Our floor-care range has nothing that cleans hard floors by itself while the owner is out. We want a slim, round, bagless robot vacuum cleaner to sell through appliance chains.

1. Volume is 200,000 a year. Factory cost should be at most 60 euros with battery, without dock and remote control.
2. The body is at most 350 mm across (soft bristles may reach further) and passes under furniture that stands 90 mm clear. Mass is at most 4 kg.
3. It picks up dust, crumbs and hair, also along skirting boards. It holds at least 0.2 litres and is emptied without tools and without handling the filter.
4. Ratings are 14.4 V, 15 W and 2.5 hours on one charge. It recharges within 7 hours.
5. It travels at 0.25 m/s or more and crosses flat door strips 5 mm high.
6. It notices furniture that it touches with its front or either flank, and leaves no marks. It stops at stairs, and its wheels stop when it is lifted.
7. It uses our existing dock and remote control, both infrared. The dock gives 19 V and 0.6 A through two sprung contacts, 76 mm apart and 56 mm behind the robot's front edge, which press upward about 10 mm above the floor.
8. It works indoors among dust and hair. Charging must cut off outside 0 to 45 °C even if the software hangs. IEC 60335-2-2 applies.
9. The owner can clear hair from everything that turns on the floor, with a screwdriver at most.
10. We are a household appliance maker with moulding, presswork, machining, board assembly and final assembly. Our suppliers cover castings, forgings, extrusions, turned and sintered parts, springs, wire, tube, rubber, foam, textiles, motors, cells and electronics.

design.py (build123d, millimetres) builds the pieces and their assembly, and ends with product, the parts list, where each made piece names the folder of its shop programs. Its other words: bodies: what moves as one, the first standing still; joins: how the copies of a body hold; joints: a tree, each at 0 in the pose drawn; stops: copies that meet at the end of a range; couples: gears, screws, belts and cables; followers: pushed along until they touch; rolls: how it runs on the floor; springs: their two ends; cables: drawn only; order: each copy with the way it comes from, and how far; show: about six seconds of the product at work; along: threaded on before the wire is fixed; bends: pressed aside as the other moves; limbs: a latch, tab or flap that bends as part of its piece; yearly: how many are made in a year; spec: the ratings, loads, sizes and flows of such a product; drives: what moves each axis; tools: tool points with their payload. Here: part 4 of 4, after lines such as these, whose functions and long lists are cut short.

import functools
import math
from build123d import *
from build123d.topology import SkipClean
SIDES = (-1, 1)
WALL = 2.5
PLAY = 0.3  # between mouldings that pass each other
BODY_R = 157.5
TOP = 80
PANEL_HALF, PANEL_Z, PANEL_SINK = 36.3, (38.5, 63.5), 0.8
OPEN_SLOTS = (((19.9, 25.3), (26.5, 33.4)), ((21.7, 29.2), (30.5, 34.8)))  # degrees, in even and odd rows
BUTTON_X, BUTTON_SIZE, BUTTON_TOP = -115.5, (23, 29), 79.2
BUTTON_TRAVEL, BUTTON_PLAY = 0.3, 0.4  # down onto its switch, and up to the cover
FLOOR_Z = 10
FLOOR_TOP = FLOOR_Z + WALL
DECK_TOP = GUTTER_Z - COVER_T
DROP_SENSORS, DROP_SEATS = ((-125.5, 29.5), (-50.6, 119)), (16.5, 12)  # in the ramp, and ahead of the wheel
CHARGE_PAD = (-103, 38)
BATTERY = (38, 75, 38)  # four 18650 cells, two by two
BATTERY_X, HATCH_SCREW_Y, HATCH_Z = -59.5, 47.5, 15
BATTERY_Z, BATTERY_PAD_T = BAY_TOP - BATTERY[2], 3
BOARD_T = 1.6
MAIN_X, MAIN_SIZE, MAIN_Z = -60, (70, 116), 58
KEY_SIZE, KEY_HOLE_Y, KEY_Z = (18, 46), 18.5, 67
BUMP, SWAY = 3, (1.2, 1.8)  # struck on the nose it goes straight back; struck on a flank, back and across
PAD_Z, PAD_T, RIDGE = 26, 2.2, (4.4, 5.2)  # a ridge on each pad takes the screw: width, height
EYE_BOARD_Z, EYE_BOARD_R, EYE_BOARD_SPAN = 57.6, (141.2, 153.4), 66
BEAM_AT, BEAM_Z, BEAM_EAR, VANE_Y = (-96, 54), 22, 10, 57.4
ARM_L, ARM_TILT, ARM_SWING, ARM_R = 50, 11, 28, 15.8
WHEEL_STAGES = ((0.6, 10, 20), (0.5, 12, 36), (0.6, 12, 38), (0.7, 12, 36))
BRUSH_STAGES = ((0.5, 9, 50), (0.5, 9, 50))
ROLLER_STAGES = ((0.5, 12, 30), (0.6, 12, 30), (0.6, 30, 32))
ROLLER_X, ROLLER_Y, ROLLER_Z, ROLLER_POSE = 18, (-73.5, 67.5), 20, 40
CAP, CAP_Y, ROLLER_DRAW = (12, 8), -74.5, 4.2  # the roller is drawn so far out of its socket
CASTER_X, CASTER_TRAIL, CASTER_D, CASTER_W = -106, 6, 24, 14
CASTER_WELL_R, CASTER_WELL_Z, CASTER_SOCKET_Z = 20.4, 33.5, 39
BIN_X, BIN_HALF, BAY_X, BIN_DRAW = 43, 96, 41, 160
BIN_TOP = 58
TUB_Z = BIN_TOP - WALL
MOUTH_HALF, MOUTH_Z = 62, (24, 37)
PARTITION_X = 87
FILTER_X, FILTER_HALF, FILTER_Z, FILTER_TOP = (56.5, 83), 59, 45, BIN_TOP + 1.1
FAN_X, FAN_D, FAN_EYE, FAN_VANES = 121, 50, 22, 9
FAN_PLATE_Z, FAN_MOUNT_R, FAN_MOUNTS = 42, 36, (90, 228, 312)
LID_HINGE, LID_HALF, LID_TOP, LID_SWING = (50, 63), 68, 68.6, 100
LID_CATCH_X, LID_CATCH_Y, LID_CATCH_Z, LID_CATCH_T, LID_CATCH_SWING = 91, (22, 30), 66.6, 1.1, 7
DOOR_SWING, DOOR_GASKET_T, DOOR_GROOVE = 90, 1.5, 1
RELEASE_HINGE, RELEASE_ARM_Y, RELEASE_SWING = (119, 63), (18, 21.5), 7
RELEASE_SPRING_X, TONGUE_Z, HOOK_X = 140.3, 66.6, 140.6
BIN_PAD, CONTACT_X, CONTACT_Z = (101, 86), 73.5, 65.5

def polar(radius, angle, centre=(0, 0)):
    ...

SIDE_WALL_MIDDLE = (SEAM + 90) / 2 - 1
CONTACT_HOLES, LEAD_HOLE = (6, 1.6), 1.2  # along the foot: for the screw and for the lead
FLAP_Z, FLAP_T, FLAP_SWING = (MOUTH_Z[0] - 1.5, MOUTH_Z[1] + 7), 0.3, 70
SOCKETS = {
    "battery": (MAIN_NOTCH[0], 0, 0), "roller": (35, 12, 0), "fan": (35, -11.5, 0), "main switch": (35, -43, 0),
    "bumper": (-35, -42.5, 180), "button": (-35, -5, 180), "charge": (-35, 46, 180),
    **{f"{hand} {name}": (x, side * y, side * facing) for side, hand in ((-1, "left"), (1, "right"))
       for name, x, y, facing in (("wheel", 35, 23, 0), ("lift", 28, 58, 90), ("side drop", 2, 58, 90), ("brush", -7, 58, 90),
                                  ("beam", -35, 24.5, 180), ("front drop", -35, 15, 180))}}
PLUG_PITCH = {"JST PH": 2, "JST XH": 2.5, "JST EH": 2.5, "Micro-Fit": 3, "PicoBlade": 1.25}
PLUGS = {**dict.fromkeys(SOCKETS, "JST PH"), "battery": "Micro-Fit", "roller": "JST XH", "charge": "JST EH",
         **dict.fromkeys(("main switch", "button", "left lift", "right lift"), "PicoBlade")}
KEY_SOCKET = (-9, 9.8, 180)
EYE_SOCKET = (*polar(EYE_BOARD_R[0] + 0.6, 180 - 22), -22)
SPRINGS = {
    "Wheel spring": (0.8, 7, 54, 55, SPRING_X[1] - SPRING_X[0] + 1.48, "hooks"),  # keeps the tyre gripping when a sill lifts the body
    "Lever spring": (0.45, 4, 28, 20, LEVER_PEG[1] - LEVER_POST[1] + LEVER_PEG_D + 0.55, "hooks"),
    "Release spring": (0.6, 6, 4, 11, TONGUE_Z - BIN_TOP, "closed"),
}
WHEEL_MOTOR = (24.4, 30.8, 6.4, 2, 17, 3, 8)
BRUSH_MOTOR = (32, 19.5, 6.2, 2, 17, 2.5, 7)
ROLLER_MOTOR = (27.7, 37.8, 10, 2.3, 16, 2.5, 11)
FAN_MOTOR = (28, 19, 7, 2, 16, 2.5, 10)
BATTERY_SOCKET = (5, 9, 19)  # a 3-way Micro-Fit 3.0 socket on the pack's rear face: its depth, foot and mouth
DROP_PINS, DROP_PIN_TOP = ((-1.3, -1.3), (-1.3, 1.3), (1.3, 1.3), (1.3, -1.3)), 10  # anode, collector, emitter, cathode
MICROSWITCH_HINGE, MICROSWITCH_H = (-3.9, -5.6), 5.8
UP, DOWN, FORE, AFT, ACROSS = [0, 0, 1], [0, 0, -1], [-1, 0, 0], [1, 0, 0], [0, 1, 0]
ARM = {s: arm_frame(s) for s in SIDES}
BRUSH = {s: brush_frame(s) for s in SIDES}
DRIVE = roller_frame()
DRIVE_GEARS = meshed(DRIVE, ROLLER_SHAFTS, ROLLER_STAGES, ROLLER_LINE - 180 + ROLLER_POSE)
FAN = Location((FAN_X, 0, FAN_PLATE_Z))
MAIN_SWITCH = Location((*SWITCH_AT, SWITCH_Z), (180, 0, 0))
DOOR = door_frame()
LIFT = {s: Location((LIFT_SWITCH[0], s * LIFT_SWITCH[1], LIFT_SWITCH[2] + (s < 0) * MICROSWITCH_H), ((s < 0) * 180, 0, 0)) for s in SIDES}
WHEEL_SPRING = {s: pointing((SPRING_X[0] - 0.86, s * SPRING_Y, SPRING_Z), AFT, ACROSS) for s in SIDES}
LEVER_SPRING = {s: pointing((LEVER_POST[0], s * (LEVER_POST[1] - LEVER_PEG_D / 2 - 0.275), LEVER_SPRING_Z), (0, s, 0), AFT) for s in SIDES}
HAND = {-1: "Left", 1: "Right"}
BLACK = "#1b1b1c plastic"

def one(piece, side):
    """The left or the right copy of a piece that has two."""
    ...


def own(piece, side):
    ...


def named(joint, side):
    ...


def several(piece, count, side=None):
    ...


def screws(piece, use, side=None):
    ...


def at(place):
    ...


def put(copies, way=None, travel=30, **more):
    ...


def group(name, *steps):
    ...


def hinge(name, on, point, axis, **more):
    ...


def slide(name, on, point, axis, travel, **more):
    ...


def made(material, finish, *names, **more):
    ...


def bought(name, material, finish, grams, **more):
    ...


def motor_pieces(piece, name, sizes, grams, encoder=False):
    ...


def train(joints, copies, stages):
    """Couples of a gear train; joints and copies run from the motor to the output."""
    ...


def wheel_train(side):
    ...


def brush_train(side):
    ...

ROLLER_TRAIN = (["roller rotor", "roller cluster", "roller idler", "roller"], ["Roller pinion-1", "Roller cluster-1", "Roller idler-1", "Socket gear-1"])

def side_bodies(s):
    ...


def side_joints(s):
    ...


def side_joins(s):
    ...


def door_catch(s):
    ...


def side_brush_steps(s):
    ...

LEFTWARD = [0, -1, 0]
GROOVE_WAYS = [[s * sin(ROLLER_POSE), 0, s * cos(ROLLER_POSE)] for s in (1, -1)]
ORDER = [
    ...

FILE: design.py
    group("top", put("Top cover-1"), put("Start button-1", DOWN, 15), put("Upper shell-1", DOWN, 20), put(screws("Short screw", "cover"), DOWN, 25),
          put("@button board", DOWN, 25), put(screws("Short screw", "button board"), DOWN, 25),
          put(several("Contact leaf", 2), DOWN, 20), put(screws("Short screw", "contacts"), DOWN, 20)),
    put("@top", UP, 40),
    *[put(own("side wall", s), [*polar(1, s * SIDE_WALL_MIDDLE), 0], 30) for s in SIDES], put(screws("Body screw", "shell"), DOWN, 70),
    put("Battery-1", DOWN, 50), group("hatch", put("Battery hatch-1"), put("Battery pad-1", UP, 10)), put("@hatch", DOWN, 15),
    put(screws("Mounting screw", "hatch"), DOWN, 20),
    group("roller cap", put("Roller cap-1"), put("Roller bush-1", ACROSS, 10)),
    group("roller", put("Roller core-1"), put("Roller blade-1", in_place="poured"),
          *[put(strip, way, 20) for strip, way in zip(several("Bristle strip", 2), GROOVE_WAYS)], put("Roller pin-1", LEFTWARD, 15), put("@roller cap", LEFTWARD, 10)),
    put("@roller", path=[[0, -ROLLER_DRAW, 0], [0, 0, -45]]),
    group("guard", put("Roller guard-1"), put("Scraper-1", in_place="poured")), put("@guard", DOWN, 30),
    *side_brush_steps(-1), *side_brush_steps(1),
]

# Wiring
# Leads end in keyed plugs, which are drawn as bare cores: Micro-Fit 3.0 (8.5 A) on the battery, JST XH (3 A) on the roller, JST EH (3 A) on
#   the charging plates, PicoBlade (1 A) on the switches and the button, JST PH (2 A) elsewhere
# Rails: battery 14.4 V, fused at 6.3 A; motor rail 14.4 V behind a SUD45P03 transistor, 1 A running and 5.5 A with every drive at its peak,
#   pulsed down to 12 V; 3.3 V converter, 0.3 A, fed by the motor rail or the dock.
# Charging: dock 19 V 0.6 A, from the two charging plates through a cut-off transistor and a CN3765 charger (16.6 V, 0.5 A). The controller
#   keeps the time limit, and two comparators on the pack's thermistor cut off below 0 and above 45 C without it.
# Wheel motors: one DRV8870 bridge each, limited to 0.7 A, with the Hall encoder on a timer input; lead "wheel", five cores.
# Roller motor: a DRV8870 bridge, limited to 2.2 A; lead "roller". A peak-holding comparator on its shunt trips after 2 s above 1.5 A, without the
#   controller: a latch fed by the motor rail then holds both of the bridge's inputs low until the main switch is turned off.
# Fan and side brush motors: one switch each (CSD16327Q3, AO3400A), with flywheel diode and shunt; leads "fan" and "brush".
#   The fan's current crosses from the two contact leaves to the bin's plates, and goes on by the leads "bin".
# Drop sensors (pulsed), bumper beams, and the bumper's five infrared pairs and four receivers: controller inputs; leads "drop", "beam" and "bumper".
# The leads "button" and "fan" lie in loops, so that they can be plugged in while the top is held 100 above its seat.
# Stopping: the main switch works the motor rail's transistor; the start button, a lift switch or a drop sensor stops all drives through the controller.
SOCKET_Z = 2.4  # the middle of a mouth above its board
SIGNAL_COLOURS = ("white", "yellow", "blue", "green", "orange", "grey", "brown", "purple", "pink", "light blue")
ROUTES = {  # points along each lead; for a lead that both sides have, the right one
    "battery": [(-34, 0, 64), (-16, 0, 67), (-11, 0, 61), (-15, 0, 54), (-31, 0, 57), (-36, 0, 53)],
    "wheel": [(-12, 26, 50), (-20, 32, 40), (-37, 46, 40)],
    "lift": [(-29, 63, 62), (-19, 67, 67), (-22, 74, 68)],
    "brush": [(-68, 64, 61), (-71, 69, 59)],
    "front drop": [(-105, 22, 56), (-111, 28, 38), (-120, 29.5, 32)],
    "side drop": [(-61, 70, 61), (-74, 99, 53), (-72, 113, 45), (-59, 119, 34)],
    "beam": [(-102, 31, 56), (-98, 35, 36), (-100, 43, 26)],
    "left charge": [(-104, 38, 59), (-104, 13, 51), (-99, -14, 43), (-93, -28, 35), (-95, -36, 22)],
    "right charge": [(-102, 46, 56), (-99, 42, 38), (-97, 40, 29)],
    "left fan": [(2, -18, 58), (26, -22, 54), (30, -38, 54), (4, -46, 54), (-2, -62, 56), (14, -76, 59), (35, -86, 64), (45, -86, 65), (54, -86, 65)],
    "right fan": [(-14, -9, 62), (8, -10, 57), (28, -9, 53), (31, 10, 53), (13, 24, 55), (13, 46, 60), (17, 73, 63), (32, 86, 65), (45, 86, 65), (54, 86, 65)],
    "bin": [(109, 80, 44), (115, 50, 30), (120, 22, 22)],
    "main switch": [(0, -53, 62), (37, -80, 63), (45, -92, 62), (46, -103, 56)],
    "roller": [(-20, 12, 61), (-15, 15, 58)],
    "button": [(-103, -4, 59), (-112, 12, 57), (-109, 52, 59), (-113, 61, 59), (-119, 54, 57), (-125, 14, 54), (-130, -5, 56)],
    "bumper": [(-105, -43, 64), (-110, -44, 58), (-112, -45, 49), (-118, -47, 48), (-123, -50, 52)],
}


def mouth(name, pin=0):
    """Where a lead leaves the main board; pin counts from the middle of the plug."""
    x, y, facing = SOCKETS[name]
    return ["frame", [*polar(pin * PLUG_PITCH[PLUGS[name]], facing + 90, (MAIN_X + x, y)), MAIN_Z + BOARD_T + SOCKET_Z], [*polar(1, facing), 0]]


def tip(body, frame, point, way):
    """The end of a lead, given in a piece's own axes."""
    end = (frame * Pos(*point)).position
    return [body, list(end), list((frame * Pos(*(Vector(point) + Vector(way)))).position - end)]


def course(first, route, last, side):
    """Points between the two ends of a lead, each with its direction."""
    via = [Vector(x, side * y, z) for x, y, z in ROUTES[route]]
    points = [Vector(first), *via, Vector(last)]
    return [(b, ((b - a).normalized() + (c - b).normalized()).normalized()) for a, b, c in zip(points, via, points[2:])]


def wire(d, colour, start, end, middle=()):
    through = (start, *[(start[0], point, way) for point, way in middle], end)
    return {"d": d, "finish": f"{colour} plastic",
            "through": [[body, *([round(value, 2) + 0 for value in triple] for triple in (point, way))] for body, point, way in through]}


def single(colour, start, route, end, side=1):
    return wire(1, colour, start, end, course(start[1], route, end[1], side))


def cores(socket, route, ends, side=1, d=0.8):
    """Wires that run side by side from one plug, pin 1 first, and twist evenly into the row of their ends."""
    half = (len(ends) - 1) / 2
    starts = [mouth(socket, k - half) for k in range(len(ends))]
    (a, b), (c, e) = ((Vector(row[0][1]), Vector(row[-1][1])) for row in (starts, ends))
    middle, last_way = course((a + b) / 2, route, (c + e) / 2, side), Vector(ends[-1][2])
    across = [b - a]
    for way in [way for _, way in middle] + [last_way]:
        across.append((across[-1] - way * across[-1].dot(way)).normalized())
    twist = across[-1].get_signed_angle(e - c, last_way) / (len(middle) + 1)
    steps = [across[j].rotate(Axis((0, 0, 0), way), j * twist) * (d + 0.3) for j, (_, way) in enumerate(middle, 1)]
    colours = ("red", *SIGNAL_COLOURS[:len(ends) - 2], "black")
    return [wire(d, colours[k], starts[k], end, [(point + step * (k - half), way) for (point, way), step in zip(middle, steps)]) for k, end in enumerate(ends)]


def terminals(frame, sizes):
    can, long = sizes[:2]
    return [tip("frame", frame, (0, s * (can / 3 + 0.25), -long - 3.5), UP) for s in SIDES]


def far_plug(body, frame, socket, count):
    """The pins of a socket on one of the small boards."""
    x, y, facing = socket
    pins = [polar((k - (count - 1) / 2) * PLUG_PITCH["JST PH"], facing + 90, (x, y)) for k in range(count)]
    return [tip(body, frame, (*pin, BOARD_T + SOCKET_Z), (*polar(-1, facing), 0)) for pin in pins]


def side_leads(s):
    hand = HAND[s].lower()
    colour = "red" if s < 0 else "black"
    encoder = [tip(named("arm", s), ARM[s], (9.5, y, -WHEEL_MOTOR[1] - 6), UP) for y in (-3, -1.5, 0, 1.5, 3)]
    lugs = [tip("frame", LIFT[s], (6.5, y, MICROSWITCH_H / 2), FORE) for y in (0, -5.08)]
    front, side = ([["frame", [x + a, s * y + b, seat + DROP_PIN_TOP], DOWN] for a, b in DROP_PINS] for (x, y), seat in zip(DROP_SENSORS, DROP_SEATS))
    links = [wire(0.5, "black", *[["frame", [x, y, z - 1], [0, -1, 0]] for _, (x, y, z), _ in pins[2:]]) for pins in (front, side)]  # emitter to cathode
    beam = [["frame", [BEAM_AT[0] + x, s * (BEAM_AT[1] - 3), BEAM_Z + 1.5], [0, s, 0]] for x in (-6, -4.5, -3)]
    return [
        *cores(f"{hand} wheel", "wheel", encoder, s), *cores(f"{hand} lift", "lift", lugs, s),
        *cores(f"{hand} brush", "brush", terminals(BRUSH[s], BRUSH_MOTOR)[::s], s, 1),  # crossed on the left, so that the brushes turn opposite ways
        *cores(f"{hand} front drop", "front drop", front[:3], s), *cores(f"{hand} side drop", "side drop", side[:3], s), *links,
        *cores(f"{hand} beam", "beam", beam, s),
        single(colour, mouth("charge", -s / 2), f"{hand} charge", ["frame", [CHARGE_PAD[0] + 7, s * CHARGE_PAD[1], FLOOR_TOP + 0.6], DOWN]),
        single(colour, mouth("fan", s / 2), f"{hand} fan", ["frame", [CONTACT_X - CONTACT_HOLES[0], s * BIN_PAD[1], CONTACT_Z - 0.6], AFT]),
        single(colour, ["bin", [BIN_PAD[0] + 7, s * BIN_PAD[1], TUB_Z - 0.6], DOWN], "bin",
               ["bin", [FAN_X, s * (FAN_MOTOR[0] / 3 + 0.5), FAN_PLATE_Z - FAN_MOTOR[1] - 2.5], [0, -s, 0]], s)]


CABLES = [
    *cores("battery", "battery", [["frame", [BATTERY_X + (BATTERY[0] + BATTERY_SOCKET[0]) / 2, pin * PLUG_PITCH[PLUGS["battery"]], BATTERY_Z + BATTERY_SOCKET[2]], DOWN]
                                  for pin in (-1, 0, 1)], d=1.5),
    *cores("main switch", "main switch", [tip("frame", MAIN_SWITCH, (x, 0, -16.5), UP) for x in (0, 5)]),
    *cores("roller", "roller", terminals(DRIVE, ROLLER_MOTOR), d=1.2),
    *cores("button", "button", far_plug("frame", Location((BUTTON_X, 0, KEY_Z), (180, 0, 0)), KEY_SOCKET, 3)),
    *cores("bumper", "bumper", far_plug("bumper", Location((0, 0, EYE_BOARD_Z), (180, 0, 0)), EYE_SOCKET, 12)),
    *side_leads(-1), *side_leads(1),
]

product = {
    "name": "Robot vacuum cleaner",
    "yearly": 200000,
    "pieces": {
        **made("ABS", BLACK, "Chassis", "Upper shell", "Left side wall", "Right side wall", "Bumper", "Bumper retainer", "Battery hatch",
               "Left wheel housing", "Right wheel housing", "Wheel", "Sensor housing", "Roller core", "Roller guard",
               "Bin tub", "Bin door", "Bin deck", "Bin wall", "Bin lid", "Bin release", "Filter frame", "Fan plate", "Impeller"),
        **made("ABS", "#2b2b2c plastic", "Top cover", "Start button"),
        **made("PC", "#0c0c0e plastic", "Sensor window"),
        **made("PA6-GF30", BLACK, "Left arm base", "Right arm base", "Left arm lid", "Right arm lid",
               "Brush case", "Brush case lid", "Roller case", "Roller case lid"),
        **made("PA6", BLACK, "Brush hub"),
        **made("acetal (POM)", "white plastic", "Wheel pinion", "First gear", "Second gear", "Third gear", "Axle gear", "Brush cluster", "Brush gear",
               "Roller cluster", "Roller idler", "Socket gear"),
        **made("acetal (POM)", BLACK, "Left lever", "Right lever"),  # carbon black, so that their vanes stop infrared
        **made("acetal (POM)", BLACK, "Caster fork", "Caster roller"),
        **made("TPE", "black rubber", "Tyre", "Roller blade", "Scraper"),
        **made("rubber EPDM", "black rubber", "Buffer", "Roller cap", "Inlet flap"),
        **made("foam", "dark grey foam", "Inlet gasket", "Door gasket", "Lid gasket", "Filter foam", "Battery pad"),
        **made("fabric", "white fabric", "Filter mesh"),
        **made("felt", "dark grey felt", "Felt washer"),
        **made("brass C360", "brass", "Brush pinion", "Roller pinion"),

        **made("brass C260", "nickel", "Contact plate", set=True),
        **made("phosphor bronze", "nickel", "Contact leaf", flexible=True),
        **made("stainless spring steel 301", "stainless steel", "Leaf spring", flexible=True),
        **made("spring steel", "steel", *SPRINGS),
        **made("FR4", "green", "Main board", "Button board"),
        **made("FR4", "black", "Bumper board"),
        **motor_pieces("Wheel motor", "brushed DC motor 370, 12 V 3 W 4900 rpm, with knurled shaft and Hall encoder", WHEEL_MOTOR, 58, encoder=True),
        **motor_pieces("Brush motor", "brushed DC motor 500, 12 V 1.3 W 4650 rpm, with knurled shaft", BRUSH_MOTOR, 45),
        **motor_pieces("Roller motor", "brushed DC motor 385, 12 V 6 W 8500 rpm, with knurled shaft", ROLLER_MOTOR, 75),
        **motor_pieces("Fan motor", "brushless DC motor 28 x 19 with built-in driver and knurled shaft, 14.4 V 6 W 13000 rpm", FAN_MOTOR, 40),
        "Battery": bought("lithium-ion battery pack 4S 18650, 14.4 V 2.6 Ah, with protection board, thermistor and 3-way socket", "PVC", "blue plastic", 184),
        "Main switch": bought("rectangular rocker switch 15 x 10.5, cut-out 13.5 x 8.5, 1-pole, 3 A", "pa66", "black plastic", 1.4),
        "Main switch rocker": bought("rectangular rocker switch 15 x 10.5, cut-out 13.5 x 8.5, 1-pole, 3 A", "pa66", "red plastic", 0.5),
        "Start switch": bought("tactile switch 6 x 6 x 5, 50 mA", "pa66", "black plastic", 0.2),
        "Start switch plunger": bought("tactile switch 6 x 6 x 5, 50 mA", "pa66", "black plastic", 0.05),
        "Lift switch": bought("subminiature microswitch 12.8 x 6.5 x 5.8 with hinge lever, 1 A", "pa66", "black plastic", 0.6),
        "Lift switch lever": bought("subminiature microswitch 12.8 x 6.5 x 5.8 with hinge lever, 1 A", "stainless steel 304", "stainless steel", 0.1),
        "Drop sensor": bought("reflective infrared sensor ITR9909, 20 mA", "PC", "black plastic", 0.3),
        "Beam sensor": bought("slotted photo-interrupter, 5 mm gap, with screw ear, 20 mA", "PC", "black plastic", 0.9),
        "Bristle star": bought("nylon bristle star 160 across, three tufts on a ring", "PA6", "white plastic", 2.5, flexible=True),
        "Bristle strip": bought("nylon strip brush 3 x 126", "PA6", "dark grey plastic", 4, flexible=True),
        "Pleated filter": bought("pleated air filter element 115 x 23 x 9 with foam edging", "paper", "white paper", 5),
        "Fan grommet": bought("rubber vibration mount 9.5 x 4.5, bore 4.5", "rubber", "black rubber", 0.2),
        "Hinge pin": bought("knurled steel pin 2 x 8", "steel", "steel", 0.2),
        "Door pin": bought("knurled steel pin 2 x 10", "steel", "steel", 0.25),
        "Pivot pin": bought("knurled steel pin 4 x 12", "steel", "steel", 1.2),
        "Caster axle": bought("knurled steel pin 3 x 20", "steel", "steel", 1.1),
        "Caster washer": bought("large steel washer 3.2 x 9 x 0.8", "steel", "zinc steel", 0.35),
        "Roller pin": bought("knurled steel pin 3 x 14", "steel", "steel", 0.8),
        "Axle bush": bought("sintered bronze bush 8 x 12 x 8", "bronze", "bronze", 3.3),
        "Roller bush": bought("sintered bronze bush 3 x 6 x 4", "bronze", "bronze", 0.6),
        **{piece: {"bought": size} for piece, size in {
            "Gear pin": "ISO2338 2x14", "Brush pin": "ISO2338 1.5x10", "Roller gear pin": "ISO2338 2x12",  # each lies between two blind holes
            "Brush gear pin": "ISO2338 1.5x8", "Switch screw": "TAPPING 2x10",
            "Lever washer": "ISO7089 M3", "Fan washer": "ISO7089 M3",
            "Short screw": "TAPPING 2.2x6.5", "Middle screw": "TAPPING 2.2x9.5", "Long screw": "TAPPING 2.2x13",
            "Mounting screw": "TAPPING 2.9x9.5", "Body screw": "TAPPING 2.9x13",
            "Wheel motor screw": "ISO7045 M3x5", "Motor screw": "ISO7045 M2.5x5"}.items()},  # motor screws go in with thread lock
    },
    "bodies": {
        "frame": ["Chassis-1"], **side_bodies(-1), **side_bodies(1),
        "caster": ["Caster fork-1", "Caster axle-1"],
        "caster roller": ["Caster roller-1"],
        "roller": ["Socket gear-1", "Roller core-1", "Roller pin-1", *several("Bristle strip", 2), "Roller blade-1"],
        "roller idler": ["Roller idler-1"], "roller cluster": ["Roller cluster-1"], "roller rotor": ["Roller pinion-1", "Roller motor shaft-1"],
        "bumper": ["Bumper-1", "Sensor window-1", "Buffer-1", "Bumper retainer-1", "Bumper board-1",
                   *screws("Middle screw", "retainer"), *screws("Short screw", "bumper board")],
        "bin": ["Bin tub-1", "Bin deck-1", "Bin wall-1", "Filter frame-1", "Filter mesh-1", "Filter foam-1", "Pleated filter-1",
                "Lid gasket-1", "Fan plate-1", "Fan motor-1", "Release spring-1", *several("Fan grommet", 3), *several("Fan washer", 3),
                *several("Hinge pin", 2), *several("Door pin", 2), *several("Contact plate", 4, 1), *screws("Body screw", "bin"), *screws("Short screw", "fan"),
                *screws("Mounting screw", "bin deck"), *screws("Motor screw", "fan")],
        "bin door": ["Bin door-1", "Door gasket-1", "Inlet flap-1", "Inlet gasket-1"],
        "fan": ["Impeller-1", "Fan motor shaft-1"], "bin lid": ["Bin lid-1"], "bin release": ["Bin release-1"],
        "start button": ["Start button-1", "Start switch plunger-1"],  # the button only lies on the plunger, and lifts off it
        "main switch": ["Main switch rocker-1"],
    },
    "joins": [
        *side_joins(-1), *side_joins(1),
        *[[f"Sensor housing-{k}", "Chassis-1", "snap"] for k in range(1, 5)],
        *[[f"Drop sensor-{k}", f"Sensor housing-{k}", "glue"] for k in range(1, 5)],
        *[[plate, "Chassis-1" if s < 0 else "Bin deck-1", "stake"] for s in SIDES for plate in several("Contact plate", 4, s)],  # tabs bent over
        ["Main switch-1", "Chassis-1", "snap"], ["Start switch-1", "Button board-1", "solder"],
        ["Caster axle-1", "Caster fork-1", "snap"],
        ["Sensor window-1", "Bumper-1", "glue"], ["Buffer-1", "Bumper-1", "glue"],
        *[[pin, "Roller case-1", "press"] for pin in several("Roller gear pin", 2)], ["Roller pinion-1", "Roller motor shaft-1", "press"],
        *[[copy, "Roller core-1", "glue"] for copy in several("Bristle strip", 2)], ["Roller blade-1", "Roller core-1", "overmould"],
        ["Roller pin-1", "Roller core-1", "press"], ["Roller bush-1", "Roller cap-1", "press"],
        ["Roller guard-1", "Chassis-1", "snap"], ["Scraper-1", "Roller guard-1", "overmould"],
        *[[pin, "Bin deck-1", "press"] for pin in several("Hinge pin", 2) + several("Door pin", 2)], ["Impeller-1", "Fan motor shaft-1", "press"],
        ["Lid gasket-1", "Bin deck-1", "glue"], ["Filter frame-1", "Lid gasket-1", "rests"], ["Filter mesh-1", "Filter frame-1", "glue"],
        *[[copy, "Bin door-1", "glue"] for copy in ("Inlet flap-1", "Inlet gasket-1", "Door gasket-1")], ["Battery pad-1", "Battery hatch-1", "glue"],
    ],

    "joints": [
        *side_joints(-1), *side_joints(1),
        hinge("caster", "frame", (CASTER_X, 0, CASTER_WELL_Z), UP),
        hinge("caster roller", "caster", (CASTER_X + CASTER_TRAIL, 0, CASTER_D / 2), ACROSS),
        *[hinge(joint, "frame", at(place), ACROSS) for joint, place in zip(ROLLER_TRAIN[0], DRIVE_GEARS)],
        # Struck on a flank, the bumper also moves across in its two windows, and works that side's lever alone
        slide("bumper", "frame", (-99, 0, PAD_Z), AFT, BUMP),
        slide("bin", "frame", (BIN_X, 0, TUB_Z), AFT, BIN_DRAW, comes_out=True, after={"bin release": RELEASE_SWING}, holds_by=["Bin release-1", "Upper shell-1"]),
        hinge("fan", "bin", at(FAN), UP),
        hinge("bin release", "bin", (RELEASE_HINGE[0], 0, RELEASE_HINGE[1]), ACROSS, range=[0, RELEASE_SWING]),
        hinge("bin lid", "bin", (LID_HINGE[0], 0, LID_HINGE[1]), LEFTWARD, range=[0, LID_SWING], holds_by=["Bin lid-1", "Bin deck-1"],
              after={"bin release": RELEASE_SWING, "bin": BIN_DRAW, "lid catch": LID_CATCH_SWING}),
        hinge("bin door", "bin", (LID_HINGE[0], 0, LID_HINGE[1]), ACROSS, range=[0, DOOR_SWING], holds_by=["Bin door-1", "Bin tub-1"],
              after={"bin release": RELEASE_SWING, "bin": BIN_DRAW}),
        # The switch's own spring carries the button and returns it
        slide("start button", "frame", (BUTTON_X, 0, DECK_TOP), DOWN, BUTTON_TRAVEL, range=[-BUTTON_PLAY, BUTTON_TRAVEL], holds_by="hand"),
        hinge("main switch", "frame", at(MAIN_SWITCH * Pos(0, 0, 0.75)), LEFTWARD, range=[0, 22], holds_by=["Main switch rocker-1", "Main switch-1"]),
    ],
    "stops": [
        *[{"joint": named("arm", s), "at": 0, "between": [own("arm base", s), own("wheel housing", s)]} for s in SIDES],
        *[{"joint": named("arm", s), "at": ARM_SWING, "between": [own("arm base", s), "Chassis-1"]} for s in SIDES],
        *[{"joint": "bumper", "at": travel, "between": ["Bumper retainer-1", "Chassis-1"]} for travel in (0, BUMP)],
        {"joint": "bin release", "at": 0, "between": ["Bin release-1", "Bin deck-1"]},
        {"joint": "bin release", "at": RELEASE_SWING, "between": ["Bin release-1", "Bin wall-1"]},
        *[{"joint": "bin lid", "at": angle, "between": ["Bin lid-1", "Bin deck-1"]} for angle in (0, LID_SWING)],
        {"joint": "bin door", "at": 0, "between": ["Bin door-1", "Bin tub-1"]},
        {"joint": "bin door", "at": DOOR_SWING, "between": ["Bin door-1", "Bin deck-1"]},
        {"joint": "start button", "at": -BUTTON_PLAY, "between": ["Start button-1", "Top cover-1"]},
        {"joint": "start button", "at": BUTTON_TRAVEL, "between": ["Start switch plunger-1", "Start switch-1"]},
    ],
    "couples": [*[couple for s in SIDES for couple in train(*wheel_train(s), WHEEL_STAGES) + train(*brush_train(s), BRUSH_STAGES)],
                *train(*ROLLER_TRAIN, ROLLER_STAGES)],
    "followers": [*[{"joint": named("lever", s), "between": [own("lever", s), "Bumper-1"], "toward": -1} for s in SIDES],
                  *[{"joint": named("lift switch", s), "between": [one("Lift switch lever", s), own("arm base", s)], "toward": -1} for s in SIDES],
                  *[{"joint": named("door catch", s), "between": ["Bin door-1", "Bin tub-1"], "toward": -1} for s in SIDES]],
    "drives": [
        *[{"joint": named("wheel", s), "by": [one("Wheel motor", s), one("Wheel motor shaft", s)], "rated": 0.2, "peak": 0.45, "speed": 515, "brake": False} for s in SIDES],
        *[{"joint": named("brush", s), "by": [one("Brush motor", s), one("Brush motor shaft", s)], "rated": 0.04, "peak": 0.15, "speed": 900, "brake": False} for s in SIDES],
        {"joint": "roller", "by": ["Roller motor-1", "Roller motor shaft-1"], "rated": 0.035, "peak": 0.15, "speed": 7650, "brake": False},
        {"joint": "fan", "by": ["Fan motor-1", "Fan motor shaft-1"], "rated": 0.003, "peak": 0.008, "speed": 78000, "brake": False},
    ],
    "tools": [{"on": "Bin tub-1", "at": [(BIN_X + PARTITION_X) / 2, 0, MOUTH_Z[0]], "payload_kg": 0.1}],  # 0.25 litres of dust
    "rolls": {"along": FORE, "wheels": [["left wheel", "Tyre-1"], ["right wheel", "Tyre-2"], ["caster roller", "Caster roller-1"]]},
    "springs": [
        *[{"copy": one("Wheel spring", s), "from": [named("arm", s), at(WHEEL_SPRING[s])],
           "to": ["frame", at(WHEEL_SPRING[s] * Pos(0, 0, SPRINGS["Wheel spring"][4]))]} for s in SIDES],
        *[{"copy": one("Lever spring", s), "from": ["frame", at(LEVER_SPRING[s])],
           "to": [named("lever", s), at(LEVER_SPRING[s] * Pos(0, 0, SPRINGS["Lever spring"][4]))]} for s in SIDES],
        {"copy": "Release spring-1", "from": ["bin", [RELEASE_SPRING_X, 0, BIN_TOP]], "to": ["bin release", [RELEASE_SPRING_X, 0, TONGUE_Z]]},
    ],
    # The leaf spring returns the bumper, and the contact leaves press on the bin; each is formed further than it is drawn
    "bends": [["Leaf spring-1", "Bumper-1"], ["Contact leaf-1", "Contact plate-3"], ["Contact leaf-2", "Contact plate-4"],
              *[[one("Bristle star", s), one("Tyre", s)] for s in SIDES]],
    "limbs": [{"name": "inlet flap", "of": "Inlet flap-1", "box": [[-MOUTH_HALF - 3, FLAP_Z[0] - 1, -1], [MOUTH_HALF + 3, MOUTH_Z[1] + 1, 1.5]],
               "at": at(DOOR * Pos(0, MOUTH_Z[1] + 1, WALL + FLAP_T / 2)), "axis": LEFTWARD, "range": [0, FLAP_SWING]},
              {"name": "lid catch", "of": "Bin deck-1", "box": [[LID_CATCH_X - 1, LID_CATCH_Y[0] - 1, BIN_TOP + PLAY], [LID_CATCH_X + 2, LID_CATCH_Y[1] + 1, TOP]],
               "at": [LID_CATCH_X + LID_CATCH_T / 2, sum(LID_CATCH_Y) / 2, BIN_TOP + PLAY], "axis": ACROSS, "range": [0, LID_CATCH_SWING]},
              *[door_catch(s) for s in SIDES]],
    "cables": CABLES,
    "order": ORDER,
    "show": [
        {"move": {"start button": BUTTON_TRAVEL}, "seconds": 0.3},
        {"move": {"start button": 0}, "seconds": 0.3},
        {"move": {"roll": 400, "left brush": -1080, "right brush": 1080, "roller": -2880, "fan": 5400}, "seconds": 2.4, "steady": True},
        {"move": {"bumper": BUMP}, "seconds": 0.3},
        {"move": {"bumper": 0, "roll": 200, "left brush": -1440, "right brush": 1440, "roller": -4320, "fan": 7920}, "seconds": 1.2, "steady": True},
        {"move": {"bin release": RELEASE_SWING}, "seconds": 0.3},
        {"move": {"bin": BIN_DRAW}, "seconds": 0.8},
        {"move": {"bin door": DOOR_SWING}, "seconds": 0.6},
    ],
    "spec": {"size": [2 * BODY_R, 2 * BODY_R, TOP], "grams": 3450, "volts": 14.4, "watts": 15, "run_hours": 2.5,
             "flows": [{"of": "air", "in": [ROLLER_X + 14, 0, FLOOR_Z + 2], "out": [(BIN_X + PARTITION_X) / 2, 0, MOUTH_Z[0]], "open": {"inlet flap": FLAP_SWING}},
                       {"of": "air", "in": [FILTER_X[1] - 5, 0, LID_HINGE[1]], "out": [*polar(BODY_R - 2, sum(OPEN_SLOTS[0][1]) / 2), sum(PANEL_Z) / 2]}]},
}
